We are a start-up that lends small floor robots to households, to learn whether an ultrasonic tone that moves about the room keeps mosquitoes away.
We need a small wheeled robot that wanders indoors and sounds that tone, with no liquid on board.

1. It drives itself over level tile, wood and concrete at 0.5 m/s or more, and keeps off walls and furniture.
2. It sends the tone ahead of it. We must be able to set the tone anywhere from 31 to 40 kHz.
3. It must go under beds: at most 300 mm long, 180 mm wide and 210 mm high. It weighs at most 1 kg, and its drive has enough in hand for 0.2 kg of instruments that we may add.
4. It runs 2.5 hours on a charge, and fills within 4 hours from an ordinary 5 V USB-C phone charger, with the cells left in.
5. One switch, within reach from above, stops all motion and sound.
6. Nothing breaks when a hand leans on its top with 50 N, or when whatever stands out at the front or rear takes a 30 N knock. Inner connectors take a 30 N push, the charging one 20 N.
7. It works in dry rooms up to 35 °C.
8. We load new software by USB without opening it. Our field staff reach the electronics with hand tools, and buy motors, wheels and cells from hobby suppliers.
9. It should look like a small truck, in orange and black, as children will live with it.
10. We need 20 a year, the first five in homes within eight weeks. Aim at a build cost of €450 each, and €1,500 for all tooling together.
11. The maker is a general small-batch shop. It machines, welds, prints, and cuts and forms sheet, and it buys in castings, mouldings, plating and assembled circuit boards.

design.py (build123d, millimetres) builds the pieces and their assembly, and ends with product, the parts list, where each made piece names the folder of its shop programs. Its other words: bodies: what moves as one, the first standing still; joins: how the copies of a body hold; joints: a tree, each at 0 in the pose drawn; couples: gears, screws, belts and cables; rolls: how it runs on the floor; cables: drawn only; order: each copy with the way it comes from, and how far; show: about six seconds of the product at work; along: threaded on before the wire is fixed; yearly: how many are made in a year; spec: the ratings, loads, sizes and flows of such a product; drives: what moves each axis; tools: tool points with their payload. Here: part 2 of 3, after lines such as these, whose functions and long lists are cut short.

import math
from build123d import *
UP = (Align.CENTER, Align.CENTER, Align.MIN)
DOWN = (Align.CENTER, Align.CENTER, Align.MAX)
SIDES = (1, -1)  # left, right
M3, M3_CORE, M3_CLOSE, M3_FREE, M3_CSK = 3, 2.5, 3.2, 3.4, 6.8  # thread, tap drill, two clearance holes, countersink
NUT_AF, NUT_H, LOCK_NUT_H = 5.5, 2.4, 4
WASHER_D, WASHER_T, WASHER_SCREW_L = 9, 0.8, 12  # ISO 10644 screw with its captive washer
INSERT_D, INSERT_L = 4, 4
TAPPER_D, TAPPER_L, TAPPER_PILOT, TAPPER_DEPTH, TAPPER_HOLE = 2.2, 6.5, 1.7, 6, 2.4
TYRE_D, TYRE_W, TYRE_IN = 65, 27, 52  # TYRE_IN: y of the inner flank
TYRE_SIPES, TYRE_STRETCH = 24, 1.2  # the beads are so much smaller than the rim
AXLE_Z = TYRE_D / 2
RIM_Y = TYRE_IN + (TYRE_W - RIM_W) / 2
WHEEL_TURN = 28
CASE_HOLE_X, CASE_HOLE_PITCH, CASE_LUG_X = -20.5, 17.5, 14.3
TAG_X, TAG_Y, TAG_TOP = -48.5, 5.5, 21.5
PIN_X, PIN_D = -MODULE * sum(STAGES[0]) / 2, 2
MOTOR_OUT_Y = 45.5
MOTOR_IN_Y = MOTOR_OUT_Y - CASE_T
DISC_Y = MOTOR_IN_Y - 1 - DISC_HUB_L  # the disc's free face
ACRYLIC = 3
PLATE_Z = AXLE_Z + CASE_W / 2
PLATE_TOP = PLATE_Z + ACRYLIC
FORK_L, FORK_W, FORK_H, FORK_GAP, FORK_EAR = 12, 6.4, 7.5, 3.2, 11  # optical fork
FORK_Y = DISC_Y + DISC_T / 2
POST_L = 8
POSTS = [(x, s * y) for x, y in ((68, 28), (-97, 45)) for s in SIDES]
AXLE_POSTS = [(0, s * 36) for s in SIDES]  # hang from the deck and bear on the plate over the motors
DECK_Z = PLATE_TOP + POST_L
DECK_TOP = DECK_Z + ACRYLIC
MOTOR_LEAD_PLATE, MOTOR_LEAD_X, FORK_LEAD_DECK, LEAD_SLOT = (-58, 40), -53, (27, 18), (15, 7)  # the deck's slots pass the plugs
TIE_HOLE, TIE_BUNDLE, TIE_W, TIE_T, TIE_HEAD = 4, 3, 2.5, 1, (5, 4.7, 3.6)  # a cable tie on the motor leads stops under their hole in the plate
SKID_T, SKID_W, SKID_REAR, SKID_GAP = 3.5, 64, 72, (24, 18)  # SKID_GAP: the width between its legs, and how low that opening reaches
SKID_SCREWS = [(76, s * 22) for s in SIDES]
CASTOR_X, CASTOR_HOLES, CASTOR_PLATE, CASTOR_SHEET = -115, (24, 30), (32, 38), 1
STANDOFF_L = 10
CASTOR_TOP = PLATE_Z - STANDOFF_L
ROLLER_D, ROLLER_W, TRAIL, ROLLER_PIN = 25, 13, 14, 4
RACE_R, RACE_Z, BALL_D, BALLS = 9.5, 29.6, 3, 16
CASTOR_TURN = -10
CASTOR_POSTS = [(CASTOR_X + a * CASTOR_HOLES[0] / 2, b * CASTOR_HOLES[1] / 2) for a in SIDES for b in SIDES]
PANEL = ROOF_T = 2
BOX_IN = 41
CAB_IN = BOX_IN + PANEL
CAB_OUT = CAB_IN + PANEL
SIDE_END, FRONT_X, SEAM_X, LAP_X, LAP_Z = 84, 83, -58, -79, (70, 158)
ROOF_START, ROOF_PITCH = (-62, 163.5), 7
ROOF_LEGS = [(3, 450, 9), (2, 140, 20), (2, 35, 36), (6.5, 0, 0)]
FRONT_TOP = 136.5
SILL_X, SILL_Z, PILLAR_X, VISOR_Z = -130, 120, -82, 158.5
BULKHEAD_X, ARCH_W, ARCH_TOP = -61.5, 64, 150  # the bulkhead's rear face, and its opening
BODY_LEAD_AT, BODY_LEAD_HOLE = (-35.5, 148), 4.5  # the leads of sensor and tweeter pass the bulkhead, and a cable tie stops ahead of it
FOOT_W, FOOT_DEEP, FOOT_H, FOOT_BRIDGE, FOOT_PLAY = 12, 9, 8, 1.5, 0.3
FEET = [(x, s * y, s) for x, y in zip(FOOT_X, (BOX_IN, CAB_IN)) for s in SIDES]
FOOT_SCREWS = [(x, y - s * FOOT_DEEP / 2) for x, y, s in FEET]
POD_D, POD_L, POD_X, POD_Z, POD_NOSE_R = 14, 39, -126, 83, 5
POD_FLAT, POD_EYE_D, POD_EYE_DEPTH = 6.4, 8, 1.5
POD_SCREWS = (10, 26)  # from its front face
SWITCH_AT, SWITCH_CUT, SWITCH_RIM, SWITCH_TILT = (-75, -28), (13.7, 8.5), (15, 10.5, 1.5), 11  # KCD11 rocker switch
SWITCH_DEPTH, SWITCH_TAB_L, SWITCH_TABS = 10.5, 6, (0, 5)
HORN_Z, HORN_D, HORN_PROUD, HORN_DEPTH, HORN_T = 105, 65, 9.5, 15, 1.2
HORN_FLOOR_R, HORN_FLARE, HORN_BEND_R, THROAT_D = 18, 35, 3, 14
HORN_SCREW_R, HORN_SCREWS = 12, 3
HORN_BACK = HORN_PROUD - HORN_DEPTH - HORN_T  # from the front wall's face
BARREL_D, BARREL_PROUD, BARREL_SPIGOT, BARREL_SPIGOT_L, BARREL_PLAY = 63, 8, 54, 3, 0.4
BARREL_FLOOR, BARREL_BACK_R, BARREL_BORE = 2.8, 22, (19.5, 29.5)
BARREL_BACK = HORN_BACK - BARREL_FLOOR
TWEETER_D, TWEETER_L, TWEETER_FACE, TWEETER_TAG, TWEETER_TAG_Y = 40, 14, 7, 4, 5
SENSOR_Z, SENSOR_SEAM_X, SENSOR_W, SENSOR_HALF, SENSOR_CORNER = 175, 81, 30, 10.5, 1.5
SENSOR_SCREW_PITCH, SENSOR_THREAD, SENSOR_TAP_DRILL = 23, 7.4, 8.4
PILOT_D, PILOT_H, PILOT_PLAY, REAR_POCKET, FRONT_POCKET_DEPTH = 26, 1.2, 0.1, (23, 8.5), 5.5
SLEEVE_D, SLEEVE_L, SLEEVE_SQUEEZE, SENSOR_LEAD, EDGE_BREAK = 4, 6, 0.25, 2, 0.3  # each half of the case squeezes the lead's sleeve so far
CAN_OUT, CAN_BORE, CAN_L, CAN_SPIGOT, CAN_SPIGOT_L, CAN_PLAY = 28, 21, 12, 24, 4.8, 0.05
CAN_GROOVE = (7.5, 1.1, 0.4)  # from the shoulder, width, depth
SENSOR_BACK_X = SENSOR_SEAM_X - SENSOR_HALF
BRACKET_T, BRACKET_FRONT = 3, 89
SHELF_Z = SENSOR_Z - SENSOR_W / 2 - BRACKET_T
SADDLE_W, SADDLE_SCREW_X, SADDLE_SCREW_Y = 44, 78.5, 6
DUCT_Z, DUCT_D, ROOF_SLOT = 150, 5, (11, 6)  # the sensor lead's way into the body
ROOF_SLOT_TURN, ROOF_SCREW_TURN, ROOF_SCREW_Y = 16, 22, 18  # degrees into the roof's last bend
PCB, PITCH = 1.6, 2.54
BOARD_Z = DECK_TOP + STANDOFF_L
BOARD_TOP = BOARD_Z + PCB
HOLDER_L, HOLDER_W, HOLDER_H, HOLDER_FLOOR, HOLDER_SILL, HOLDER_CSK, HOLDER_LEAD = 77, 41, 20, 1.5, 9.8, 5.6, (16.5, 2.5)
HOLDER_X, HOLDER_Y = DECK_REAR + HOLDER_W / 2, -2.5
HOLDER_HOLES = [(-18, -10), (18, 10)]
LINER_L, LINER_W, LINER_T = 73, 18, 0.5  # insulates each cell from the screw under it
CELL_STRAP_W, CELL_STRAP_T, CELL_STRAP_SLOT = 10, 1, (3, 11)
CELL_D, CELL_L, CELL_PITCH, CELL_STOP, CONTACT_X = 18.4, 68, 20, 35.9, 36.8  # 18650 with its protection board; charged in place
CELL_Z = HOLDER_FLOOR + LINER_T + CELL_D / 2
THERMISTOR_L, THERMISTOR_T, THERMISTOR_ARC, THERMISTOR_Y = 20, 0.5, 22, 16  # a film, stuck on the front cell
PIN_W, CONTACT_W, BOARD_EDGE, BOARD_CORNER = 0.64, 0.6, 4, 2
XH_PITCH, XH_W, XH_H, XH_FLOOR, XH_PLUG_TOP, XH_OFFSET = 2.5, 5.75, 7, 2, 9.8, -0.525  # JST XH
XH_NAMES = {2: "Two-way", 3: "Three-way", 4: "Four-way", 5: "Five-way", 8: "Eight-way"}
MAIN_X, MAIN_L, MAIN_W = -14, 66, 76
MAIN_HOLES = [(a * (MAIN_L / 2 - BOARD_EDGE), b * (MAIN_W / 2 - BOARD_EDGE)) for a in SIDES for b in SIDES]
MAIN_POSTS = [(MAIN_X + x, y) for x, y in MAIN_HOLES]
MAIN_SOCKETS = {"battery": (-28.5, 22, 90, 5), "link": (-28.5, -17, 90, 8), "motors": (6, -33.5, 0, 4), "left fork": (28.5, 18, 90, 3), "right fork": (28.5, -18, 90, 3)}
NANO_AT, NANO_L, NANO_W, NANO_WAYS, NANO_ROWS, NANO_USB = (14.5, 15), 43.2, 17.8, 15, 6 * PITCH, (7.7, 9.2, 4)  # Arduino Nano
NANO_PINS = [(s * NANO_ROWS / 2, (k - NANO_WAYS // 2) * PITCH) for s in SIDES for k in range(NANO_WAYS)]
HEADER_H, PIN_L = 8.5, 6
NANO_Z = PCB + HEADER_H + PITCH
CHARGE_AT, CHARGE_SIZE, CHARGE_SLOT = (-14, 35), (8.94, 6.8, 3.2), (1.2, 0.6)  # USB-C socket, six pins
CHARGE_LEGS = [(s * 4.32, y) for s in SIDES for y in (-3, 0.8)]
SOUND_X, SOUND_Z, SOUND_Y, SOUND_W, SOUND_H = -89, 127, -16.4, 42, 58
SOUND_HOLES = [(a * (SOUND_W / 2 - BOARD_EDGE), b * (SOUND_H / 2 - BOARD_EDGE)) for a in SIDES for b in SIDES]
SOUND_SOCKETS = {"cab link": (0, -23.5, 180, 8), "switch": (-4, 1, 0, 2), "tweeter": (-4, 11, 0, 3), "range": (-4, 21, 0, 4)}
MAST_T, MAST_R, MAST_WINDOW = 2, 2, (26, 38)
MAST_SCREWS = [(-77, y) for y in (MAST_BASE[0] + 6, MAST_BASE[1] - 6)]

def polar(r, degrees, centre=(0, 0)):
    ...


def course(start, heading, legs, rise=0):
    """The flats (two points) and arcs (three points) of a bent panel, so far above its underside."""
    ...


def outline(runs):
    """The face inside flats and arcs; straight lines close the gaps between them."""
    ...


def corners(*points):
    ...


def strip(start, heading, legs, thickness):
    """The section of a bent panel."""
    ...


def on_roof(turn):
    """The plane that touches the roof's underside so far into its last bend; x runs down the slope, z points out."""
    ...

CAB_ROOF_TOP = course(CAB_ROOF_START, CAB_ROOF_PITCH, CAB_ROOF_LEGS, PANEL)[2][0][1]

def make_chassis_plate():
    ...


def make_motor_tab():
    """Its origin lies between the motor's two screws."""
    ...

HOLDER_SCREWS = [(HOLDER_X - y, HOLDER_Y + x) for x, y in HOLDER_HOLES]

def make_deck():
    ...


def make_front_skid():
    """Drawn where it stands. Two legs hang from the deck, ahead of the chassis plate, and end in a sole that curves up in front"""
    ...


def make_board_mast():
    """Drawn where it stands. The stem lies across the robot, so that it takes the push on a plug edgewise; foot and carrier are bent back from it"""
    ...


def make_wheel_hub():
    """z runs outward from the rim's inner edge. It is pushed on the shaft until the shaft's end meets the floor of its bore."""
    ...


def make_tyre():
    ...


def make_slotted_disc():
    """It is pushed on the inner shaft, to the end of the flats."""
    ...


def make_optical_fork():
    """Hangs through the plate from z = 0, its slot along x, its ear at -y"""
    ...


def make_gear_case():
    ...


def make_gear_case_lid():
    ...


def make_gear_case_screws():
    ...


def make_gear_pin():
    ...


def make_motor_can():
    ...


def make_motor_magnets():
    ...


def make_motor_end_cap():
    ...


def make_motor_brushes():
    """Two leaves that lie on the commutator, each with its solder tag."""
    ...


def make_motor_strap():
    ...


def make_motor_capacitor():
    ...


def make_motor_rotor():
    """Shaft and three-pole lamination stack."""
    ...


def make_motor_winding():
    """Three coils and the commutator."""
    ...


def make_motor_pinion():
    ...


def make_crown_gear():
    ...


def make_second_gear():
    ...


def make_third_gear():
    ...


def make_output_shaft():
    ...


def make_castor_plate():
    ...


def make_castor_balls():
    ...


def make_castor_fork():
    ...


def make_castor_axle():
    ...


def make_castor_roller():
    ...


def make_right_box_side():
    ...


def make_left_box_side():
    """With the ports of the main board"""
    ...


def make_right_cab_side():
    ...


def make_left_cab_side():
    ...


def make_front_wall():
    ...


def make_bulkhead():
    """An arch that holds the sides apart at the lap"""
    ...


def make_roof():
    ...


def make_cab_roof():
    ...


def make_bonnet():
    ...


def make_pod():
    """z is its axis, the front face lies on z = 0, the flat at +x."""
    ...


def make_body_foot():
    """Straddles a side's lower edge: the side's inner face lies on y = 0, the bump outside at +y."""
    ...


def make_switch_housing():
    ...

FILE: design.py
def make_switch_rocker():
    """Level about its pivot."""
    r, dip = 5.45, 1.05
    tip = dip + r * math.tan(math.radians(SWITCH_TILT))
    with BuildPart() as rocker:
        with BuildSketch(Plane.XZ):
            Circle(r)
            Polygon((0, dip), (-r, tip), (-r, -2), (r, -2), (r, tip), align=None, mode=Mode.INTERSECT)
        extrude(amount=3.25, both=True)
        Cylinder(0.6, 7.6, rotation=(90, 0, 0))
    return rocker.part


# ---------------------------------------------------------------- horn: z points forward from the front wall's face


def horn_legs():
    """The horn's inside from the throat outward."""
    turn = 90 - HORN_FLARE
    lead = HORN_BEND_R * math.tan(math.radians(turn / 2))
    slant = HORN_DEPTH / math.sin(math.radians(turn))
    mouth = HORN_FLOOR_R + slant * math.cos(math.radians(turn))
    return [(HORN_FLOOR_R - THROAT_D / 2 - lead, HORN_BEND_R, -turn), (slant - 2 * lead, HORN_BEND_R, turn), (HORN_D / 2 - mouth - lead, 0, 0)]


def make_horn():
    """Its inner floor lies on z = 0."""
    with BuildPart() as horn:
        with BuildSketch(Plane.XZ):
            add(strip((THROAT_D / 2, 0), 0, horn_legs(), -HORN_T))
        revolve(axis=Axis.Z)
        with PolarLocations(HORN_SCREW_R, HORN_SCREWS):
            Hole(M3_FREE / 2, 2 * HORN_T)
    return horn.part


def make_horn_barrel():
    outer, spigot = BARREL_D / 2, BARREL_SPIGOT / 2
    with BuildPart() as barrel:
        with BuildSketch(Plane.XZ):
            Polygon((THROAT_D / 2, BARREL_BACK), (BARREL_BACK_R, BARREL_BACK), (spigot, -BARREL_SPIGOT_L), (spigot, 0), (outer, 0), (outer, BARREL_PROUD),
                    (BARREL_BORE[1], BARREL_PROUD), (BARREL_BORE[0], HORN_BACK), (THROAT_D / 2, HORN_BACK), align=None)
        revolve(axis=Axis.Z)
        with PolarLocations(HORN_SCREW_R, HORN_SCREWS):
            Hole(M3_FREE / 2)
    return barrel.part


def make_tweeter():
    """The piezo driver's cup; its face lies on z = 0"""
    with BuildPart() as cup:
        with BuildSketch(Plane.XZ):
            Polygon((THROAT_D / 2, 0), (THROAT_D / 2, -TWEETER_FACE), (17, -TWEETER_FACE), (17, -TWEETER_L + 1.5), (0, -TWEETER_L + 1.5), (0, -TWEETER_L), (TWEETER_D / 2 - 1, -TWEETER_L),
                    (TWEETER_D / 2, -TWEETER_L + 1), (TWEETER_D / 2, 0), align=None)
        revolve(axis=Axis.Z)
        with PolarLocations(HORN_SCREW_R, HORN_SCREWS):
            Hole(M3 / 2, TWEETER_FACE)
    return cup.part


def make_tweeter_element():
    """Cone, piezo disc and the two solder tags"""
    with BuildPart() as element:
        with BuildSketch(Plane.XZ):
            Polygon((0, -10.5), (0, -11.4), (11, -11.4), (11, -11), (2, -11), (17, -7.4), (17, -7), (16, -7), align=None)
        revolve(axis=Axis.Z)
        with Locations(*[(0, s * TWEETER_TAG_Y, -TWEETER_L) for s in SIDES]):
            Box(2.8, 0.6, TWEETER_TAG, align=DOWN)
    return element.part


# ---------------------------------------------------------------- range sensor: z points forward from the case's seam, the lead leaves at -x


def make_sensor_case_rear():
    with BuildPart() as case:
        with BuildSketch():
            RectangleRounded(SENSOR_W, SENSOR_W, SENSOR_CORNER)
        extrude(amount=-SENSOR_HALF)
        chamfer(case.faces().sort_by(Axis.Z)[0].edges() + case.faces().sort_by(Axis.Z)[-1].edges(), EDGE_BREAK)
        Cylinder((PILOT_D - PILOT_PLAY) / 2, PILOT_H, align=UP)
        chamfer(case.faces().sort_by(Axis.Z)[-1].edges(), EDGE_BREAK)
        with Locations((0, 0, PILOT_H)):
            Hole(REAR_POCKET[0] / 2, PILOT_H + REAR_POCKET[1])
        with GridLocations(SENSOR_SCREW_PITCH, SENSOR_SCREW_PITCH, 2, 2):
            Hole(M3_CLOSE / 2)
        with BuildSketch(Plane.YZ):
            with Locations((0, PILOT_H + SLEEVE_SQUEEZE)):
                SlotCenterToCenter(2 * PILOT_H, SLEEVE_D, rotation=90)
        extrude(amount=-SENSOR_W, mode=Mode.SUBTRACT)
    return case.part


def make_sensor_case_front():
    with BuildPart() as case:
        with BuildSketch():
            RectangleRounded(SENSOR_W, SENSOR_W, SENSOR_CORNER)
        extrude(amount=SENSOR_HALF)
        Cylinder(PILOT_D / 2, FRONT_POCKET_DEPTH, align=UP, mode=Mode.SUBTRACT)
        Hole(CAN_SPIGOT / 2)
        chamfer(case.faces().sort_by(Axis.Z)[0].edges() + case.faces().sort_by(Axis.Z)[-1].edges(), EDGE_BREAK)
        with GridLocations(SENSOR_SCREW_PITCH, SENSOR_SCREW_PITCH, 2, 2):
            Cylinder(M3 / 2, SENSOR_THREAD, align=UP, mode=Mode.SUBTRACT)
            Cylinder(M3_CORE / 2, SENSOR_TAP_DRILL, align=UP, mode=Mode.SUBTRACT)
        with BuildSketch(Plane.YZ):
            with Locations((0, -SLEEVE_SQUEEZE)):
                Circle(SLEEVE_D / 2)
        extrude(amount=-SENSOR_W, mode=Mode.SUBTRACT)
    return case.part


def make_sensor_barrel():
    """Its shoulder lies on z = 0."""
    start, width, depth = CAN_GROOVE
    with BuildPart() as barrel:
        Cylinder(CAN_OUT / 2, CAN_L, align=UP)
        Cylinder((CAN_SPIGOT - CAN_PLAY) / 2, CAN_SPIGOT_L, align=DOWN)
        chamfer(barrel.faces().sort_by(Axis.Z)[-1].edges(), 1)
        Hole(CAN_BORE / 2)
        chamfer(barrel.faces().sort_by(Axis.Z)[0].edges(), EDGE_BREAK)
        with BuildSketch(Plane.XZ):
            with Locations((CAN_OUT / 2, start + width / 2)):
                Rectangle(2 * depth, width)
        revolve(axis=Axis.Z, mode=Mode.SUBTRACT)
    return barrel.part


def make_range_transducer():
    length = SENSOR_HALF - FRONT_POCKET_DEPTH + CAN_L - 0.5
    with BuildPart() as transducer:
        with Locations((0, 0, FRONT_POCKET_DEPTH)):
            Cylinder(CAN_BORE / 2 - 0.1, length, align=UP)
        with BuildSketch(Plane.XY.offset(FRONT_POCKET_DEPTH + length)):  # mesh
            with GridLocations(2.4, 2.4, 5, 5):
                Rectangle(1.6, 1.6)
        extrude(amount=-0.5, mode=Mode.SUBTRACT)
    return transducer.part


def make_range_board():
    """With its chips and the side-entry socket"""
    back = FRONT_POCKET_DEPTH - PCB
    with BuildPart() as board:
        with Locations((0, 0, back)):
            Cylinder(PILOT_D / 2 - 0.4, PCB, align=UP)
            Box(6, 8, back + 2, align=DOWN)
            with Locations((0, 7.5), (0, -7.5)):
                Box(8.7, 3.9, 1.5, align=DOWN)
    return board.part


def make_lead_sleeve():
    """z points out of the case's side."""
    with BuildPart() as sleeve:
        Cylinder(SLEEVE_D / 2, SLEEVE_L, align=DOWN)
        Hole(SENSOR_LEAD / 2)
    return sleeve.part


def make_sensor_bracket():
    """Drawn where it stands."""
    back, top = SENSOR_BACK_X - BRACKET_T, SENSOR_Z + SENSOR_W / 2
    with BuildPart() as bracket:
        with BuildSketch(Plane.YZ.offset(back)) as upright:
            with Locations((0, (SHELF_Z + top) / 2)):
                Rectangle(SENSOR_W + 1.6, top - SHELF_Z)
            fillet(upright.vertices().group_by(Axis.Y)[-1], SENSOR_CORNER)
        extrude(amount=BRACKET_T)
        with Locations(((back + BRACKET_FRONT) / 2, 0, SHELF_Z)):
            Box(BRACKET_FRONT - back, SENSOR_W + 1.6, BRACKET_T, align=UP)
        with Locations(Plane((back, 0, SENSOR_Z), z_dir=(-1, 0, 0))):
            with GridLocations(SENSOR_SCREW_PITCH, SENSOR_SCREW_PITCH, 2, 2):
                CounterSinkHole(M3_FREE / 2, M3_CSK / 2, BRACKET_T, 90)
        with Locations(*[(SADDLE_SCREW_X, s * SADDLE_SCREW_Y, SHELF_Z + BRACKET_T) for s in SIDES]):
            CounterSinkHole(M3_FREE / 2, M3_CSK / 2, BRACKET_T, 90)
    return bracket.part


def make_sensor_saddle():
    """Drawn where it stands; its underside is the roof's curve."""
    back, roof = SENSOR_BACK_X - BRACKET_T, course(ROOF_START, ROOF_PITCH, ROOF_LEGS, ROOF_T)
    with BuildPart() as saddle:
        with BuildSketch(Plane.XZ) as section:
            with Locations(((back + SIDE_END) / 2, (SHELF_Z + FRONT_TOP + 3) / 2)):
                Rectangle(SIDE_END - back, SHELF_Z - FRONT_TOP - 3)
            add(outline(roof + corners((roof[-1][-1][0], HORN_Z), (ROOF_START[0], HORN_Z))), mode=Mode.SUBTRACT)
        extrude(amount=SADDLE_W / 2, both=True)
        with BuildSketch(on_roof(ROOF_SCREW_TURN)):
            with GridLocations(0, 2 * ROOF_SCREW_Y, 1, 2):
                Circle(TAPPER_PILOT / 2)
        extrude(amount=ROOF_T + TAPPER_DEPTH, mode=Mode.SUBTRACT)
        with Locations(*[(SADDLE_SCREW_X, s * SADDLE_SCREW_Y, SHELF_Z) for s in SIDES]):
            Hole(INSERT_D / 2, 6)
        with BuildSketch(Plane.YZ.offset(SIDE_END)):
            with Locations((0, DUCT_Z)):
                Circle(DUCT_D / 2)
        extrude(amount=back - SIDE_END, mode=Mode.SUBTRACT)
    return saddle.part


# ---------------------------------------------------------------- boards, plugs and battery


SOCKETS = {**MAIN_SOCKETS, **SOUND_SOCKETS}


def socket_pins(name):
    """A socket's pins on its board, from pin 1."""
    x, y, turn, ways = SOCKETS[name]
    return [polar((k - (ways - 1) / 2) * XH_PITCH, turn, (x, y)) for k in range(ways)]


def bare_board(length, width, holes, sockets):
    with BuildSketch() as laminate:
        RectangleRounded(length, width, BOARD_CORNER)
        with Locations(*holes):
            Circle(M3_CLOSE / 2, mode=Mode.SUBTRACT)
        with Locations(*[pin for name in sockets for pin in socket_pins(name)]):
            Circle(0.5, mode=Mode.SUBTRACT)
    return laminate.sketch


def make_sound_board():
    with BuildPart() as board:
        extrude(bare_board(SOUND_W, SOUND_H, SOUND_HOLES, SOUND_SOCKETS), amount=PCB)
    return board.part


def make_main_board():
    with BuildPart() as board:
        with BuildSketch():
            add(bare_board(MAIN_L, MAIN_W, MAIN_HOLES, MAIN_SOCKETS))
            with Locations(NANO_AT):
                with Locations(*NANO_PINS):
                    Circle(0.5, mode=Mode.SUBTRACT)
            with Locations(CHARGE_AT):
                with Locations(*CHARGE_LEGS):
                    SlotOverall(*CHARGE_SLOT, rotation=90, mode=Mode.SUBTRACT)
        extrude(amount=PCB)
    return board.part


def xh_socket(ways):
    length = (ways - 1) * XH_PITCH + 4.9
    with BuildPart() as socket:
        with Locations((0, XH_OFFSET)):
            Box(length, XH_W, XH_H, align=UP)
        with Locations((0, XH_OFFSET, XH_FLOOR)):
            Box(length - 1.6, XH_W - 1.6, XH_H, align=UP, mode=Mode.SUBTRACT)
        with Locations((0, XH_OFFSET + XH_W / 2, XH_FLOOR + 1)):  # keyway
            Box(1.4, 2, XH_H, align=UP, mode=Mode.SUBTRACT)
        with Locations((0, 0, -3.4)):
            with GridLocations(XH_PITCH, 0, ways, 1):
                Box(PIN_W, PIN_W, 9.4, align=UP)
    return socket.part


def xh_plug(ways):
    length = (ways - 1) * XH_PITCH + 3.3
    with BuildPart() as plug:
        with Locations((0, XH_OFFSET, XH_FLOOR)):
            Box(length, XH_W - 1.6, XH_PLUG_TOP - XH_FLOOR, align=UP)
        with Locations((0, XH_OFFSET, XH_PLUG_TOP)):
            Box(length + 1.6, XH_W - 1.6, 1, align=DOWN)
        with Locations((0, XH_OFFSET + XH_W / 2 - 0.6, XH_FLOOR + 1.2)):  # key
            Box(1.2, 1, 4, align=UP)
        with GridLocations(XH_PITCH, 0, ways, 1):
            Box(CONTACT_W, CONTACT_W, 6.5, align=UP, mode=Mode.SUBTRACT)
    return plug.part


def make_two_way_socket():
    return xh_socket(2)


def make_three_way_socket():
    return xh_socket(3)


def make_four_way_socket():
    return xh_socket(4)


def make_five_way_socket():
    return xh_socket(5)


def make_eight_way_socket():
    return xh_socket(8)


def make_two_way_plug():
    return xh_plug(2)


def make_three_way_plug():
    return xh_plug(3)


def make_four_way_plug():
    return xh_plug(4)


def make_five_way_plug():
    return xh_plug(5)


def make_eight_way_plug():
    return xh_plug(8)


def make_charge_socket():
    """USB-C: its mouth faces +y."""
    width, length, height = CHARGE_SIZE
    with BuildPart() as socket:
        with BuildSketch(Plane((0, 0, height / 2), x_dir=(1, 0, 0), z_dir=(0, -1, 0))):
            RectangleRounded(width, height, 1.3)
        extrude(amount=length / 2, both=True)
        with Locations(*[(x, y, height / 2) for x, y in CHARGE_LEGS]):
            Box(0.3, 0.8, height / 2 + 1, align=DOWN)
        with BuildSketch(Plane((0, length / 2, height / 2), x_dir=(1, 0, 0), z_dir=(0, -1, 0))):
            SlotOverall(8.34, 2.56)
            Rectangle(6.7, 0.7, mode=Mode.SUBTRACT)
        extrude(amount=6.2, mode=Mode.SUBTRACT)
    return socket.part


def make_controller_socket():
    """A strip of contacts along y."""
    with BuildPart() as strip:
        Box(PITCH, NANO_WAYS * PITCH, HEADER_H, align=UP)
        with GridLocations(0, PITCH, 1, NANO_WAYS):
            Box(CONTACT_W / 2, CONTACT_W, 3, align=DOWN)
            with Locations((0, 0, HEADER_H)):
                Box(CONTACT_W, CONTACT_W, PIN_L + 0.5, align=DOWN, mode=Mode.SUBTRACT)
    return strip.part


def make_controller_board():
    """It lies along y, with the USB socket at +y."""
    with BuildPart() as board:
        Box(NANO_W, NANO_L, PCB, align=UP)
        with GridLocations(NANO_ROWS, NANO_L - PITCH, 2, 2):
            Hole(0.9)
    return board.part


def make_controller_pins():
    with BuildPart() as pins:
        with GridLocations(NANO_ROWS, 0, 2, 1):
            Box(PITCH, NANO_WAYS * PITCH, PITCH, align=DOWN)
        with Locations(*NANO_PINS):
            Box(PIN_W, PIN_W, PITCH + PIN_L, align=DOWN)
    return pins.part


def make_controller_chips():
    """Processor, reset button and programming header."""
    with BuildPart() as chips:
        with Locations((0, 5, PCB)):
            Box(7, 7, 1, rotation=(0, 0, 45), align=UP)
        with Locations((0, -5, PCB)):
            Box(6, 3.5, 2.5, align=UP)
        with Locations((0, PITCH - NANO_L / 2, PCB)):
            Box(3 * PITCH, 2 * PITCH, PITCH, align=UP)
            with GridLocations(PITCH, PITCH, 3, 2):
                Box(PIN_W, PIN_W, PITCH + PIN_L, align=UP)
    return chips.part


def make_controller_usb():
    """Mini-B socket."""
    with BuildPart() as socket:
        with Locations((0, NANO_L / 2 + 2, PCB + NANO_USB[2] / 2)):
            Box(*NANO_USB, align=(Align.CENTER, Align.MAX, Align.CENTER))
            Box(6.9, 12, 3.1, mode=Mode.SUBTRACT)
    return socket.part


def make_thermistor():
    """Bent round a cell whose axis is y."""
    with BuildPart() as film:
        with BuildSketch(Plane.XZ):
            add(strip(polar(CELL_D / 2, 90 + THERMISTOR_ARC / 2), THERMISTOR_ARC / 2, [(0, CELL_D / 2, THERMISTOR_ARC)], THERMISTOR_T))
        extrude(amount=THERMISTOR_L / 2, both=True)
    return film.part


def make_battery_holder():
    """The cells lie along x; the leads leave at -x."""
    with BuildPart() as tray:
        with BuildSketch():
            RectangleRounded(HOLDER_L, HOLDER_W, 1)
        extrude(amount=HOLDER_H)
        with Locations((0, 0, HOLDER_FLOOR)):
            Box(HOLDER_L - 3, HOLDER_W - 2.2, HOLDER_H, align=UP, mode=Mode.SUBTRACT)
            Box(HOLDER_L - 3, 1.2, 3, align=UP)
            with Locations(*HOLDER_HOLES):
                CounterSinkHole(M3_CLOSE / 2, HOLDER_CSK / 2, HOLDER_FLOOR, 90)
        with Locations((0, 0, HOLDER_SILL)):  # room for fingers
            Box(HOLDER_L / 2, 2 * HOLDER_W, HOLDER_H, align=UP, mode=Mode.SUBTRACT)
    return tray.part


def make_cell_liner():
    with BuildPart() as liner:
        with BuildSketch():
            RectangleRounded(LINER_L, LINER_W, 1)
        extrude(amount=LINER_T)
    return liner.part


def make_cell_strap():
    """Round the cells, the holder and the deck's rear end; its origin lies under the holder's middle."""
    half, centre = HOLDER_W / 2, (CELL_PITCH / 2, CELL_Z)
    front = corners((half, -ACRYLIC), (half, HOLDER_SILL)) + [tuple(polar(CELL_D / 2, turn, centre) for turn in (25, 60, 90))]
    inside = outline(front + [tuple((-x, z) for x, z in run[::-1]) for run in front[::-1]])
    with BuildPart() as strap:
        with BuildSketch(Plane.XZ):
            add(inside)
            offset(amount=CELL_STRAP_T)
            add(inside, mode=Mode.SUBTRACT)
        extrude(amount=CELL_STRAP_W / 2, both=True)
    return strap.part


def make_battery_contacts():
    """Two lead plates at -x, a link at +x, and a spring and a pip for each cell."""
    z, fitted = HOLDER_FLOOR + CELL_D / 2, CONTACT_X + CELL_STOP - CELL_L
    coil = Helix(pitch=fitted / 3, height=fitted, radius=5)
    with BuildPart() as spring:
        with BuildSketch(Plane(coil @ 0, z_dir=coil % 0)):
            Circle(0.35)
        sweep(path=coil, is_frenet=True)
        split(bisect_by=Plane.XY)
    with BuildPart() as contacts:
        with Locations((CONTACT_X, 0, z + 3)):
            Box(0.4, CELL_PITCH, 4)
        for s in SIDES:
            with Locations((CONTACT_X, s * CELL_PITCH / 2, z), (-CONTACT_X, s * CELL_PITCH / 2, z)):
                Box(0.4, 14, 13)
            with Locations(Location((s * CELL_STOP, s * CELL_PITCH / 2, z), (0, s * 90, 0))):
                Cylinder(3, CONTACT_X - CELL_STOP, align=UP)
            with Locations(Location((-s * CONTACT_X, s * CELL_PITCH / 2, z), (0, s * 90, 0))):
                add(spring.part)
    return contacts.part


def make_cell():
    with BuildPart() as cell:
        Cylinder(CELL_D / 2, CELL_L - 1.2, align=UP)
        chamfer(cell.edges().filter_by(GeomType.CIRCLE), 0.4)
        Cylinder(3.3, CELL_L, align=UP)
    return cell.part


# ---------------------------------------------------------------- fasteners


def pan_screw(d, length, head_d=5.6, head_h=2.4):
    with BuildPart() as screw:
        Cylinder(head_d / 2, head_h, align=UP)
        fillet(screw.edges().sort_by(Axis.Z)[-1], head_h / 2)
        Cylinder(d / 2, length, align=DOWN)
        chamfer(screw.faces().sort_by(Axis.Z)[0].edges(), 0.12 * d)
        with Locations((0, 0, head_h)):
            with PolarLocations(0, 2, angular_range=180):
                Box(d, d / 4, head_h, mode=Mode.SUBTRACT)
    return screw.part


def countersunk_screw(length):
    with BuildPart() as screw:
        with BuildSketch(Plane.XZ):
            Polygon((0, 0), (0, -length), (1.2, -length), (M3 / 2, 0.3 - length), (M3 / 2, -1.86), (3.36, 0), align=None)
        revolve(axis=Axis.Z)
        with BuildSketch():
            RegularPolygon(1, 6, major_radius=False)
        extrude(amount=-1.3, mode=Mode.SUBTRACT)
    return screw.part


def make_holder_screw():
    head = HOLDER_CSK - 0.1
    with BuildPart() as screw:
        Cylinder(M3 / 2, 8, align=DOWN)
        Cone(M3 / 2, head / 2, (head - M3) / 2, align=DOWN)
        with PolarLocations(0, 2, angular_range=180):
            Box(M3, M3 / 4, 2, mode=Mode.SUBTRACT)
    return screw.part


def make_washer_screw():
    """Its washer bears on z = 0."""
    with BuildPart() as screw:
        with Locations((0, 0, WASHER_T)):
            add(pan_screw(M3, WASHER_SCREW_L))
        Cylinder(WASHER_D / 2, WASHER_T, align=UP)
    return screw.part


def hexagon(length):
    """An M3 nut or standoff."""
    with BuildPart() as body:
        Cylinder(0.59 * NUT_AF, length, align=UP)
        chamfer(body.edges().filter_by(GeomType.CIRCLE), 0.4)
        with BuildSketch():
            RegularPolygon(NUT_AF / 2, 6, major_radius=False)
            Circle(M3 / 2, mode=Mode.SUBTRACT)
        extrude(amount=length, mode=Mode.INTERSECT)
    return body.part


def make_short_screw():
    return pan_screw(M3, 6)


def make_screw():
    return pan_screw(M3, 8)


def make_horn_screw():
    return pan_screw(M3, 10)


def make_motor_screw():
    return pan_screw(M3, 30)


def make_tapping_screw():
    return pan_screw(TAPPER_D, TAPPER_L, 4.2, 1.8)


def make_countersunk_screw():
    return countersunk_screw(8)


def make_sensor_screw():
    return countersunk_screw(20)


def make_nut():
    return hexagon(NUT_H)


def make_lock_nut():
    with BuildPart() as nut:
        Cylinder(2.6, LOCK_NUT_H, align=UP)
        chamfer(nut.faces().sort_by(Axis.Z)[-1].edges(), 0.4)
        add(make_nut())
        Hole(M3 / 2)
    return nut.part


def make_standoff():
    return hexagon(STANDOFF_L)


def make_board_standoff():
    return hexagon(STANDOFF_L)


def make_post():
    return hexagon(POST_L)


def make_insert():
    with BuildPart() as insert:
        Cylinder(INSERT_D / 2, INSERT_L, align=DOWN)
        Hole(M3 / 2)
    return insert.part


def make_cable_tie():
    """Closed round the y axis, its tail cut flush."""
    r = TIE_BUNDLE / 2
    with BuildPart() as tie:
        with Locations((-r - TIE_T / 2, 0, -r - TIE_HEAD[2] / 2)):
            Box(*TIE_HEAD)
            fillet(tie.edges().filter_by(Axis.Z), TIE_HEAD[0] / 5)
            fillet(tie.faces().sort_by(Axis.Z)[0].edges(), TIE_T / 3)
            Box(2 * TIE_T, TIE_W + 0.6, TIE_HEAD[2], mode=Mode.SUBTRACT)
            Box(TIE_T, TIE_W, TIE_HEAD[2])
        with BuildSketch(Plane.XZ):
            for outer, mode in ((r + TIE_T, Mode.ADD), (r, Mode.SUBTRACT)):
                Circle(outer, mode=mode)
                Rectangle(outer, outer, align=Align.MAX, mode=mode)
        extrude(amount=TIE_W / 2, both=True)
    return tie.part


# ---------------------------------------------------------------- places


def facing(x, y, z, way, across=(1, 0, 0)):
    """A place whose z points that way, and whose x points across."""
    return Location(Plane((x, y, z), x_dir=across, z_dir=way))


def forward(x, y, z, across=(0, 1, 0)):
    return facing(x, y, z, (1, 0, 0), across)


def upside_down(x, y, z):
    return facing(x, y, z, (0, 0, -1))


def on_axle(s, y, x=0, z=AXLE_Z):
    """So far out on that side, with z pointing outward."""
    return facing(x, s * y, z, (0, s, 0))


def on_side(s, y):
    """For a side panel, whose inner face stands so far out."""
    return facing(0, s * y, 0, (0, s, 0), (-s, 0, 0))


def socket_place(name):
    x, y, turn, _ = SOCKETS[name]
    return (MAIN if name in MAIN_SOCKETS else SOUND) * Pos(x, y, PCB) * Rot(0, 0, turn)


def sockets_of(ways):
    return [name for name in SOCKETS if SOCKETS[name][3] == ways]


def socket_places(ways):
    return [socket_place(name) for name in sockets_of(ways)]


MOTORS = [on_axle(s, MOTOR_IN_Y) for s in SIDES]
SPIN = Rot(0, 0, WHEEL_TURN)
MOTOR_SCREWS = [(s, AXLE_Z + k * CASE_HOLE_PITCH / 2) for s in SIDES for k in SIDES]
SWIVEL = Pos(CASTOR_X, 0, 0) * Rot(0, 0, CASTOR_TURN)
ROLLER = SWIVEL * facing(TRAIL, 0, ROLLER_D / 2, (0, 1, 0))
HOLDER = Pos(HOLDER_X, HOLDER_Y, DECK_TOP) * Rot(0, 0, -90)
THERMISTOR = Pos(HOLDER_X + CELL_PITCH / 2, THERMISTOR_Y, DECK_TOP + CELL_Z)
MAIN = Pos(MAIN_X, 0, BOARD_Z)
NANO = MAIN * Pos(*NANO_AT, NANO_Z)
SOUND = facing(SOUND_X, SOUND_Y, SOUND_Z, (0, -1, 0))
HORN = forward(FRONT_X, 0, HORN_Z, (0, 0, 1))
SENSOR = forward(SENSOR_SEAM_X, 0, SENSOR_Z)
SWITCH = Pos(*SWITCH_AT, CAB_ROOF_TOP)

if __name__ == "__main__":
    short_screw, screw, motor_screw, tapper = make_short_screw(), make_screw(), make_motor_screw(), make_tapping_screw()
    countersunk, sensor_screw, nut, standoff, post, insert = make_countersunk_screw(), make_sensor_screw(), make_nut(), make_standoff(), make_post(), make_insert()
    tab, hub, tyre, disc, fork = make_motor_tab(), make_wheel_hub(), make_tyre(), make_slotted_disc(), make_optical_fork()
    pod, foot, cell, washer_screw, lock_nut, tie = make_pod(), make_body_foot(), make_cell(), make_washer_screw(), make_lock_nut(), make_cable_tie()

    def copies(piece, places):
        return [place * piece for place in places]

    assembly = Compound(children=[
        Pos(0, 0, PLATE_Z) * make_chassis_plate(),  # Chassis plate-1
        *[facing(CASE_HOLE_X, s * y + ACRYLIC / 2, AXLE_Z, (0, -1, 0)) * tab for y in (MOTOR_IN_Y - ACRYLIC / 2, MOTOR_OUT_Y + ACRYLIC / 2) for s in SIDES],  # Motor tab
        *copies(make_gear_case(), MOTORS),  # Gear case
        *copies(make_gear_case_lid(), MOTORS),  # Gear case lid
        *copies(make_gear_case_screws(), MOTORS),  # Gear case screws
        *copies(make_gear_pin(), MOTORS),  # Gear pin
        *copies(make_motor_can(), MOTORS),  # Motor can
        *copies(make_motor_magnets(), MOTORS),  # Motor magnets
        *copies(make_motor_end_cap(), MOTORS),  # Motor end cap
        *copies(make_motor_brushes(), MOTORS),  # Motor brushes
        *copies(make_motor_strap(), MOTORS),  # Motor strap
        *copies(make_motor_capacitor(), MOTORS),  # Motor capacitor
        *copies(make_motor_rotor(), MOTORS),  # Motor rotor
        *copies(make_motor_winding(), MOTORS),  # Motor winding
        *copies(make_motor_pinion(), MOTORS),  # Motor pinion
        *copies(make_crown_gear(), [place * Pos(PIN_X, 0, 0) for place in MOTORS]),  # Crown gear
        *copies(make_second_gear(), MOTORS),  # Second gear
        *copies(make_third_gear(), [place * Pos(PIN_X, 0, 0) for place in MOTORS]),  # Third gear
        *copies(make_output_shaft(), [place * SPIN for place in MOTORS]),  # Output shaft
        *[on_axle(s, MOTOR_OUT_Y + ACRYLIC, CASE_HOLE_X, z) * motor_screw for s, z in MOTOR_SCREWS],  # Motor screw
        *copies(lock_nut, [facing(CASE_HOLE_X, s * (MOTOR_IN_Y - ACRYLIC), z, (0, -s, 0)) for s, z in MOTOR_SCREWS]),  # Lock nut
        *copies(tie, [Pos(MOTOR_LEAD_PLATE[0], s * MOTOR_LEAD_PLATE[1], PLATE_Z - TIE_HEAD[1] / 2) * Rot(-90 * s, 0, 0) for s in SIDES]),  # Cable tie
        *[on_axle(s, RIM_Y) * SPIN * hub for s in SIDES],  # Wheel hub
        *[on_axle(s, TYRE_IN + TYRE_W / 2) * Rot(0, 0, 180 / TYRE_SIPES) * tyre for s in SIDES],  # Tyre
        *[on_axle(s, DISC_Y) * SPIN * disc for s in SIDES],  # Slotted disc
        *[Pos(0, s * FORK_Y, PLATE_TOP) * Rot(0, 0, 90 - s * 90) * fork for s in SIDES],  # Optical fork
        *[Pos(0, s * (FORK_Y - FORK_EAR), PLATE_TOP + 2.4) * screw for s in SIDES],  # Screw
        *[Pos(0, s * (FORK_Y - FORK_EAR), PLATE_Z - NUT_H) * nut for s in SIDES],  # Nut
        *[Pos(x, y, CASTOR_TOP) * standoff for x, y in CASTOR_POSTS],  # Standoff
        *[Pos(x, y, PLATE_TOP) * short_screw for x, y in CASTOR_POSTS],  # Short screw
        *[upside_down(x, y, CASTOR_TOP - CASTOR_SHEET) * short_screw for x, y in CASTOR_POSTS],  # Short screw
        Pos(CASTOR_X, 0, 0) * make_castor_plate(),  # Castor plate-1
        Pos(CASTOR_X, 0, 0) * make_castor_balls(),  # Castor balls-1
        SWIVEL * make_castor_fork(),  # Castor fork-1
        ROLLER * make_castor_axle(),  # Castor axle-1
        ROLLER * make_castor_roller(),  # Castor roller-1
        *[Pos(x, y, PLATE_TOP) * post for x, y in POSTS + AXLE_POSTS],  # Post
        *[upside_down(x, y, PLATE_Z) * short_screw for x, y in POSTS],  # Short screw
        *[Pos(x, y, DECK_TOP) * short_screw for x, y in POSTS],  # Short screw
        Pos(0, 0, DECK_Z) * make_deck(),  # Deck-1
        *copies(make_board_standoff(), [Pos(x, y, DECK_TOP) for x, y in MAIN_POSTS]),  # Board standoff
        *[upside_down(x, y, DECK_Z) * short_screw for x, y in MAIN_POSTS],  # Short screw
        *[Pos(x, y, BOARD_TOP) * short_screw for x, y in MAIN_POSTS],  # Short screw
        MAIN * make_main_board(),  # Main board-1
        MAIN * Pos(*CHARGE_AT, PCB) * make_charge_socket(),  # Charge socket-1
        *copies(make_controller_socket(), [NANO * Pos(s * NANO_ROWS / 2, 0, PCB - NANO_Z) for s in SIDES]),  # Controller socket
        NANO * make_controller_board(),  # Controller board-1
        NANO * make_controller_pins(),  # Controller pins-1
        NANO * make_controller_chips(),  # Controller chips-1
        NANO * make_controller_usb(),  # Controller USB-1
        HOLDER * make_battery_holder(),  # Battery holder-1
        HOLDER * make_battery_contacts(),  # Battery contacts-1
        *[HOLDER * facing(s * (CELL_STOP - CELL_L), s * CELL_PITCH / 2, CELL_Z, (s, 0, 0), (0, 1, 0)) * cell for s in SIDES],  # Cell
        THERMISTOR * make_thermistor(),  # Thermistor-1
        *copies(make_cell_liner(), [HOLDER * Pos(0, s * CELL_PITCH / 2, HOLDER_FLOOR) for s in SIDES]),  # Cell liner
        Pos(HOLDER_X, HOLDER_Y, DECK_TOP) * make_cell_strap(),  # Cell strap-1
        *copies(make_holder_screw(), [Pos(x, y, DECK_TOP + HOLDER_FLOOR - 0.05) for x, y in HOLDER_SCREWS]),  # Holder screw
        *[Pos(x, y, DECK_Z - NUT_H) * nut for x, y in HOLDER_SCREWS],  # Nut
        make_front_skid(),  # Front skid-1
        make_board_mast(),  # Board mast-1
        *[upside_down(x, y, DECK_Z) * washer_screw for x, y in MAST_SCREWS],  # Washer screw

        *[Pos(x, y, DECK_TOP + MAST_T) * lock_nut for x, y in MAST_SCREWS],  # Lock nut
        *[Pos(x, y, DECK_TOP) * lock_nut for x, y in SKID_SCREWS],  # Lock nut
        *copies(make_board_standoff(), [SOUND * Pos(x, y, -STANDOFF_L) for x, y in SOUND_HOLES]),  # Board standoff
        *[SOUND * upside_down(x, y, -STANDOFF_L - MAST_T) * short_screw for x, y in SOUND_HOLES],  # Short screw
        *[SOUND * Pos(x, y, PCB) * short_screw for x, y in SOUND_HOLES],  # Short screw
        *[Pos(x, y, DECK_TOP) * short_screw for x, y in AXLE_POSTS],  # Short screw
        SOUND * make_sound_board(),  # Sound board-1
        *copies(make_two_way_socket(), socket_places(2)),  # Two-way socket
        *copies(make_three_way_socket(), socket_places(3)),  # Three-way socket
        *copies(make_four_way_socket(), socket_places(4)),  # Four-way socket
        *copies(make_five_way_socket(), socket_places(5)),  # Five-way socket
        *copies(make_eight_way_socket(), socket_places(8)),  # Eight-way socket
        *copies(make_two_way_plug(), socket_places(2)),  # Two-way plug
        *copies(make_three_way_plug(), socket_places(3)),  # Three-way plug
        *copies(make_four_way_plug(), socket_places(4)),  # Four-way plug
        *copies(make_five_way_plug(), socket_places(5)),  # Five-way plug
        *copies(make_eight_way_plug(), socket_places(8)),  # Eight-way plug
        on_side(1, BOX_IN) * make_left_box_side(),  # Left box side-1
        on_side(-1, BOX_IN) * make_right_box_side(),  # Right box side-1
        on_side(1, CAB_IN) * make_left_cab_side(),  # Left cab side-1
        on_side(-1, CAB_IN) * make_right_cab_side(),  # Right cab side-1
        forward(FRONT_X - PANEL, 0, 0) * make_front_wall(),  # Front wall-1
        forward(BULKHEAD_X, 0, 0) * make_bulkhead(),  # Bulkhead-1
        Pos(BULKHEAD_X + PANEL + TIE_HEAD[1] / 2, *BODY_LEAD_AT) * Rot(0, 0, -90) * tie,  # Cable tie-3
        make_roof(),  # Roof-1
        make_cab_roof(),  # Cab roof-1
        make_bonnet(),  # Bonnet-1
        *[forward(POD_X, s * (CAB_OUT + POD_FLAT), POD_Z, (0, -s, 0)) * pod for s in SIDES],  # Pod
        *[facing(POD_X - along, s * CAB_IN, POD_Z, (0, -s, 0)) * tapper for s in SIDES for along in POD_SCREWS],  # Tapping screw
        *[Pos(x, y, DECK_TOP) * Rot(0, 0, 90 - s * 90) * foot for x, y, s in FEET],  # Body foot
        *[Pos(x, y, DECK_TOP + FOOT_H) * insert for x, y in FOOT_SCREWS],  # Insert
        *[upside_down(x, y, DECK_Z) * washer_screw for x, y in FOOT_SCREWS],  # Washer screw
        *[upside_down(x, y, DECK_Z - SKID_T) * washer_screw for x, y in SKID_SCREWS],  # Washer screw
        SWITCH * make_switch_housing(),  # Switch housing-1
        SWITCH * Pos(0, 0, SWITCH_RIM[2] / 2) * Rot(0, -SWITCH_TILT, 0) * make_switch_rocker(),  # Switch rocker-1
        HORN * make_horn_barrel(),  # Horn barrel-1
        HORN * Pos(0, 0, HORN_BACK + HORN_T) * make_horn(),  # Horn-1
        HORN * Pos(0, 0, BARREL_BACK) * make_tweeter(),  # Tweeter-1
        HORN * Pos(0, 0, BARREL_BACK) * make_tweeter_element(),  # Tweeter element-1
        *copies(make_horn_screw(), [HORN * Pos(*polar(HORN_SCREW_R, 360 * k / HORN_SCREWS), HORN_BACK + HORN_T) for k in range(HORN_SCREWS)]),  # Horn screw
        make_sensor_saddle(),  # Sensor saddle-1
        *[on_roof(ROOF_SCREW_TURN).location * upside_down(0, s * ROOF_SCREW_Y, -0.05) * tapper for s in SIDES],  # Tapping screw
        *[Pos(SADDLE_SCREW_X, s * SADDLE_SCREW_Y, SHELF_Z) * insert for s in SIDES],  # Insert
        make_sensor_bracket(),  # Sensor bracket-1
        *[Pos(SADDLE_SCREW_X, s * SADDLE_SCREW_Y, SHELF_Z + BRACKET_T - 0.04) * countersunk for s in SIDES],  # Countersunk screw
        SENSOR * make_sensor_case_rear(),  # Sensor case rear-1
        SENSOR * make_sensor_case_front(),  # Sensor case front-1
        SENSOR * Pos(0, 0, SENSOR_HALF) * make_sensor_barrel(),  # Sensor barrel-1
        SENSOR * make_range_transducer(),  # Range transducer-1
        SENSOR * make_range_board(),  # Range board-1
        facing(SENSOR_SEAM_X, -SENSOR_W / 2 - 0.5, SENSOR_Z, (0, -1, 0)) * make_lead_sleeve(),  # Lead sleeve-1
        *[SENSOR * upside_down(a * SENSOR_SCREW_PITCH / 2, b * SENSOR_SCREW_PITCH / 2, 0.04 - SENSOR_HALF - BRACKET_T) * sensor_screw for a in SIDES for b in SIDES],  # Sensor screw
    ])


# ---------------------------------------------------------------- leads


def lead(d, colour, *points):
    """A lead that runs through the points, with each corner rounded."""
    points = [Vector(p) for p in points]
    ways = [(b - a).normalized() for a, b in zip(points, points[1:])]
    through = [(points[0], ways[0])]
    for corner, before, after in zip(points[1:], ways, ways[1:]):
        setback = 3.6 * d * math.tan(math.radians(before.get_angle(after)) / 2)
        through += [(corner - before * setback, before), (corner + after * setback, after)]
    through.append((points[-1], ways[-1]))
    return {"d": d, "finish": colour + " plastic", "through": [["frame", [round(v, 2) for v in p], [round(v, 3) for v in way]] for p, way in through]}


def plug_pins(name):
    """Where the leads of a plug leave it."""
    board = MAIN if name in MAIN_SOCKETS else SOUND
    return [tuple((board * Pos(x, y, PCB + XH_PLUG_TOP)).position) for x, y in socket_pins(name)]


def leads():
    """The body's leads end in short tails in the cab, far above its lower edge. The chassis' leads keep clear of the body's feet and bulkhead as these come down.
    Their ways inside are"""
    power, signal, over, gap, found = 1.4, 1.1, 93, PLATE_TOP + 3.7, []
    plus, minus, middle, *sense = plug_pins("battery")
    for pin, s, colour, high in ((plus, -1, "red", over), (minus, 1, "black", over - 2)):
        end = (HOLDER_X + s * HOLDER_LEAD[0], HOLDER_Y + HOLDER_L / 2, DECK_TOP + HOLDER_LEAD[1])
        lane = end[1] + 5.2
        found.append(lead(power, colour, end, (end[0], lane, end[2]), (end[0], lane, 79), (end[0], pin[1], high), (*pin[:2], high), pin))
    link = (HOLDER_X, HOLDER_Y - CONTACT_X + signal / 2, DECK_TOP + HOLDER_FLOOR + CELL_D / 2 + 5)
    found.append(lead(signal, "blue", link, (*link[:2], 84), (link[0], middle[1], 84), (*middle[:2], 84), middle))
    for pin, s in zip(sense, (-1, 1)):
        x, y, z = (THERMISTOR * Pos(s, THERMISTOR_L / 2, CELL_D / 2 + THERMISTOR_T)).position
        found.append(lead(0.8, "white", (x, y, z), (x, y + 4, z + 4), (x + 8, pin[1], 84), (*pin[:2], 84), pin))
    for pin, (x, y, z), colour in zip(plug_pins("link"), plug_pins("cab link"), ("orange", "white", "yellow", "green", "blue", "black", "red", "red")):
        found.append(lead(power if colour in ("black", "red") else signal, colour, pin, (*pin[:2], over), (x, pin[1], over), (x, -34.5, over), (x, -34.5, z), (x, y, z)))
    motor_pins = iter(plug_pins("motors"))
    for s, name in zip(SIDES, ("left fork", "right fork")):
        pin, (x, y) = plug_pins(name)[1], FORK_LEAD_DECK
        found.append(lead(1.6, "grey", pin, (*pin[:2], 86), (x, s * y, 86), (x, s * y, gap), (FORK_W / 2 + 8, s * FORK_Y, gap), (FORK_W / 2, s * FORK_Y, gap)))
        for k, colour in zip(SIDES, ("red", "black")):
            pin, (hole_x, hole_y), lane = next(motor_pins), MOTOR_LEAD_PLATE, k * 0.8
            slot, tag, high = (MOTOR_LEAD_X + lane, s * 2), (TAG_X - 0.3, s * (MOTOR_IN_Y + TAG_TOP - 1), AXLE_Z + k * TAG_Y), 87 + 2 * s - lane
            found.append(lead(1.2, colour, pin, (*pin[:2], high), (pin[0] - 6, -20, high), (-30, slot[1] - 2, high), (*slot, high), (*slot, gap), (hole_x + lane, s * hole_y, gap),
                              (hole_x + lane, s * hole_y, tag[2] - 3.5), (tag[0] - 3.5, tag[1], tag[2] - 1), tag))
    for (x, y, z), tab, colour, k in zip(plug_pins("switch"), SWITCH_TABS, ("white", "yellow"), range(2)):
        top, back, lane = (SWITCH_AT[0] + tab, SWITCH_AT[1], CAB_ROOF_TOP - SWITCH_DEPTH - SWITCH_TAB_L), x - 11 - 4 * k, -38.5 - 1.5 * k
        found.append(lead(power, colour, top, (*top[:2], 142.5), (PILLAR_X - 3, lane, 142.5), (back, lane, 140 + 2 * k), (back, lane, z), (x, lane, z), (x, y, z)))
    hole_y, hole_z = BODY_LEAD_AT
    for (x, y, z), s, colour in zip(plug_pins("tweeter")[::2], (-1, 1), ("green", "black")):
        tag, lane = (HORN * Pos(0, -s * TWEETER_TAG_Y, BARREL_BACK - TWEETER_L - TWEETER_TAG)).position, hole_y + 0.6 * s
        found.append(lead(signal, colour, (x, y, z), (x, lane, z), (-80, lane, z), (-68, lane, hole_z - 0.7), (-45, lane, hole_z - 0.7), (40, tag.Y, tag.Z), tag))
    x, y, z = plug_pins("range")[1]
    found.append(lead(SENSOR_LEAD, "#5a2024", (SENSOR_SEAM_X, -3, SENSOR_Z), (SENSOR_SEAM_X, -25, SENSOR_Z), (89.5, -19, 157), (92, 0, DUCT_Z), (40, 0, DUCT_Z),
                      (-40, hole_y, hole_z + 0.6), (-68, hole_y, hole_z + 0.6), (x, hole_y, z), (x, y, z)))
    return found


# ---------------------------------------------------------------- product


def named(piece, first, last=None):
    return [f"{piece}-{k}" for k in range(first, (last or first) + 1)]


def put(names, way, travel=30):
    return {"put": names, "from": list(way), "travel": travel}


def made(folder, material, finish, **more):
    return {"folder": folder, "material": material, "finish": finish, **more}


def unit(name, *parts):
    """The parts of one bought unit: piece, material, finish, grams."""
    return {piece: {"bought": name, "material": material, "finish": finish, "grams": grams} for piece, material, finish, grams in parts}


def xh(part, *names):
    """The copies of the sockets or plugs with these names."""
    return [f"{XH_NAMES[SOCKETS[name][3]]} {part}-{sockets_of(SOCKETS[name][3]).index(name) + 1}" for name in names]


def tapped(*ends):
    return [{"male": False, "d": M3, "pitch": 0.5, "from": list(a), "to": list(b)} for a, b in ends]


ORANGE, YELLOW = "#ee4f2b plastic", "#f0c010 plastic"
ABOVE, BELOW, AHEAD, BEHIND, LEFT, RIGHT = (0, 0, 1), (0, 0, -1), (1, 0, 0), (-1, 0, 0), (0, 1, 0), (0, -1, 0)
GEAR_MOTOR = unit("TT gear motor with gearbox 1:48, 3-6 V, 200 rpm, 1 A stalled, steel output shaft on both sides",
                  ("Gear case", "ABS", YELLOW, 3.2), ("Gear case lid", "ABS", YELLOW, 2.9), ("Gear case screws", "steel", "zinc steel", 0.8), ("Gear pin", "steel", "steel", 0.4),
                  ("Motor can", "steel", "zinc steel", 6.5), ("Motor magnets", "hard ferrite", "black ferrite", 4.4), ("Motor end cap", "PA6", "black plastic", 0.8),
                  ("Motor brushes", "phosphor bronze", "copper", 0.2), ("Motor strap", "PC", "clear", 0.4), ("Motor rotor", "electrical steel", "steel", 4.3),
                  ("Motor winding", "copper", "copper", 2), ("Motor pinion", "acetal", "white plastic", 0.1), ("Crown gear", "acetal", "white plastic", 0.4),
                  ("Second gear", "acetal", "white plastic", 0.7), ("Third gear", "acetal", "white plastic", 0.6), ("Output shaft", "steel", "steel", 8.8))
pieces = {
    "Chassis plate": made("chassis_plate", "acrylic", "clear"),
    "Deck": made("deck", "acrylic", "clear"),
    "Motor tab": made("motor_tab", "acrylic", "clear"),
    "Board mast": made("board_mast", "aluminium 5052-H32", "aluminium"),
    "Cell liner": made("cell_liner", "card", "card"),
    "Left box side": made("left_box_side", "ABS", ORANGE),
    "Right box side": made("right_box_side", "ABS", ORANGE),
    "Left cab side": made("left_cab_side", "ABS", ORANGE),
    "Right cab side": made("right_cab_side", "ABS", ORANGE),
    "Cab roof": made("cab_roof", "ABS", ORANGE),
    "Bonnet": made("bonnet", "ABS", ORANGE),
    "Pod": made("pod", "ABS", ORANGE),
    "Front wall": made("front_wall", "ABS", "#161a28 plastic"),
    "Bulkhead": made("bulkhead", "ABS", "#161a28 plastic"),
    "Roof": made("roof", "ABS", "#161a28 plastic"),
    "Body foot": made("body_foot", "PETG", "clear"),
    "Horn barrel": made("horn_barrel", "ABS", "#161a28 plastic"),
    "Horn": made("horn", "aluminium 5052-H32", "aluminium"),
    "Sensor saddle": made("sensor_saddle", "PA12", "white plastic"),
    "Sensor bracket": made("sensor_bracket", "PA12", "black plastic"),
    "Front skid": made("front_skid", "PA12", "black plastic"),
    "Sensor case rear": made("sensor_case_rear", "aluminium 6061-T6", "aluminium"),
    "Sensor case front": made("sensor_case_front", "aluminium 6061-T6", "aluminium"),
    "Sensor barrel": made("sensor_barrel", "aluminium 6061-T6", "aluminium"),
    "Sound board": made("sound_board", "FR4", "black plastic"),
    "Main board": made("main_board", "FR4", "black plastic"),
    **GEAR_MOTOR,
    **unit("ceramic capacitor 100 nF 50 V", ("Motor capacitor", "ceramic", "#c88a3c plastic", 0.1)),
    **unit("TT wheel 65 x 27, moulded hub with its rubber tyre, push fit on a 5.4 x 3.7 shaft", ("Wheel hub", "ABS", YELLOW, 13), ("Tyre", "rubber", "black rubber", 21)),
    **unit("encoder disc for TT gear motors, 20 slots, moulded with carbon black, push fit", ("Slotted disc", "ABS", "black plastic", 0.9)),
    **unit("optical fork encoder, 3.2 mm slot, 5 V 10 mA, with lead", ("Optical fork", "PC", "black plastic", 1.2)),
    **unit("swivel castor, top plate 32 x 38, 25 x 13 nylon, 10 kg", ("Castor plate", "steel", "zinc steel", 12), ("Castor balls", "bearing steel", "steel", 1.8),
           ("Castor fork", "steel", "zinc steel", 9), ("Castor axle", "steel", "zinc steel", 2), ("Castor roller", "PA6", "white plastic", 6)),
    **unit("Arduino Nano v3 controller, 5 V 25 mA", ("Controller board", "FR4", "#0f6f9c plastic", 2.6), ("Controller pins", "PA6", "black plastic", 1.8),
           ("Controller chips", "PA6", "black plastic", 0.8), ("Controller USB", "steel", "nickel", 0.8)),
    **unit("pin header, female 1x15, 2.54 mm pitch, 8.5 mm high", ("Controller socket", "PBT-GF30", "black plastic", 0.7)),
    **unit("USB-C socket GCT USB4125, 6 pins, 5 V 3 A", ("Charge socket", "stainless steel", "nickel", 0.6)),
    **unit("NTC thermistor 10 k, B 3435, insulated film, with leads", ("Thermistor", "PET", "#c88a3c plastic", 0.1)),
    **unit("battery holder 2 x 18650, 77 x 41 x 20, leads, 7.4 V", ("Battery holder", "PP", "black plastic", 13.2), ("Battery contacts", "spring steel", "nickel", 1.3)),
    **unit("hook-and-loop strap 10 x 150", ("Cell strap", "fabric", "black fabric", 0.8)),
    **unit("cable tie 2.5 x 100, nylon, 80 N", ("Cable tie", "pa66", "black plastic", 0.3)),
    **unit("protected lithium-ion cell 18650, 3.7 V 2 Ah", ("Cell", "steel", "#3a6fd0 plastic", 45)),
    **unit("KCD11 miniature rocker switch for a 2 mm panel, 1-pole, 3 A", ("Switch housing", "pa66", "black plastic", 1.4), ("Switch rocker", "pa66", "black plastic", 0.5)),
    **unit("piezo tweeter driver 40 mm, 130 nF, 20 to 45 kHz, 20 V", ("Tweeter", "ABS", "black plastic", 13), ("Tweeter element", "brass", "brass", 2)),
    **unit("ultrasonic range sensor module, one 40 kHz transducer, 5 V 15 mA", ("Range board", "FR4", "blue plastic", 2.5), ("Range transducer", "ABS", "#20242e plastic", 4)),
    **unit("silicone tube 4 x 2, cut to 6 mm", ("Lead sleeve", "silicone", "black rubber", 0.1)),
    **{f"{name} {part}": {"bought": f"JST XH {part} {code.format(ways)}, 3 A", "material": "PA6", "finish": "white plastic", "grams": round(shell + 0.1 * ways, 1)}
       for part, code, shell in (("socket", "B{}B-XH-A", 0.1), ("plug", "XHP-{}", 0)) for ways, name in XH_NAMES.items()},
    **unit("pan head screw with captive washer, ISO 10644, M3 x 12, washer 9 x 0.8", ("Washer screw", "steel", "zinc steel", 1.3)),
    **unit("brass standoff M3 x 10, tapped right through", ("Standoff", "brass", "brass", 1.76)),
    **unit("aluminium standoff M3 x 10, tapped right through", ("Board standoff", "aluminium", "aluminium", 0.56)),
    **unit("countersunk screw with cross recess, ISO 7046, M3 x 8", ("Holder screw", "steel", "zinc steel", 0.45)),
    **unit("nickel-plated brass standoff M3 x 8, tapped right through", ("Post", "brass", "nickel", 1.4)),
    "Short screw": {"bought": "ISO7045 M3x6"},
    "Screw": {"bought": "ISO7045 M3x8"},
    "Horn screw": {"bought": "ISO7045 M3x10"},
    "Motor screw": {"bought": "ISO7045 M3x30"},
    "Countersunk screw": {"bought": "ISO10642 M3x8"},
    "Sensor screw": {"bought": "ISO10642 M3x20"},
    "Tapping screw": {"bought": "TAPPING 2.2x6.5"},
    "Nut": {"bought": "ISO4032 M3"},
    "Lock nut": {"bought": "ISO10511 M3"},
    "Insert": {"bought": "INSERT M3x4"},
}
pieces["Holder screw"]["threads"] = [{"male": True, "d": M3, "pitch": 0.5, "from": [0, 0, -1.3], "to": [0, 0, -8]}]
pieces["Washer screw"]["threads"] = [{"male": True, "d": M3, "pitch": 0.5, "from": [0, 0, 0], "to": [0, 0, WASHER_T - WASHER_SCREW_L]}]
pieces["Standoff"]["threads"] = pieces["Board standoff"]["threads"] = tapped(((0, 0, 0), (0, 0, STANDOFF_L)))
pieces["Post"]["threads"] = tapped(((0, 0, 0), (0, 0, POST_L)))
pieces["Tweeter"]["threads"] = tapped(*[[(*polar(HORN_SCREW_R, 360 * k / HORN_SCREWS), z) for z in (0, -TWEETER_FACE)] for k in range(HORN_SCREWS)])
for thin in ("Motor strap", "Motor brushes", "Battery contacts", "Cable tie"):
    pieces[thin]["flexible"] = True

bodies = {"frame": [], "castor fork": ["Castor fork-1", "Castor axle-1"], "castor roller": ["Castor roller-1"], "rocker": ["Switch rocker-1"]}
joints = [
    {"name": "castor swivel", "type": "hinge", "on": "frame", "moves": "castor fork", "at": [CASTOR_X, 0, RACE_Z], "axis": ABOVE},
    {"name": "castor roller", "type": "hinge", "on": "castor fork", "moves": "castor roller", "at": ROLLER.position, "axis": Plane(ROLLER).z_dir},
    {"name": "switch", "type": "hinge", "on": "frame", "moves": "rocker", "at": [*SWITCH_AT, CAB_ROOF_TOP + SWITCH_RIM[2] / 2], "axis": LEFT, "range": [0, 2 * SWITCH_TILT]},
]
couples, drives, joins, motor_steps, wheel_steps = [], [], [], [], []
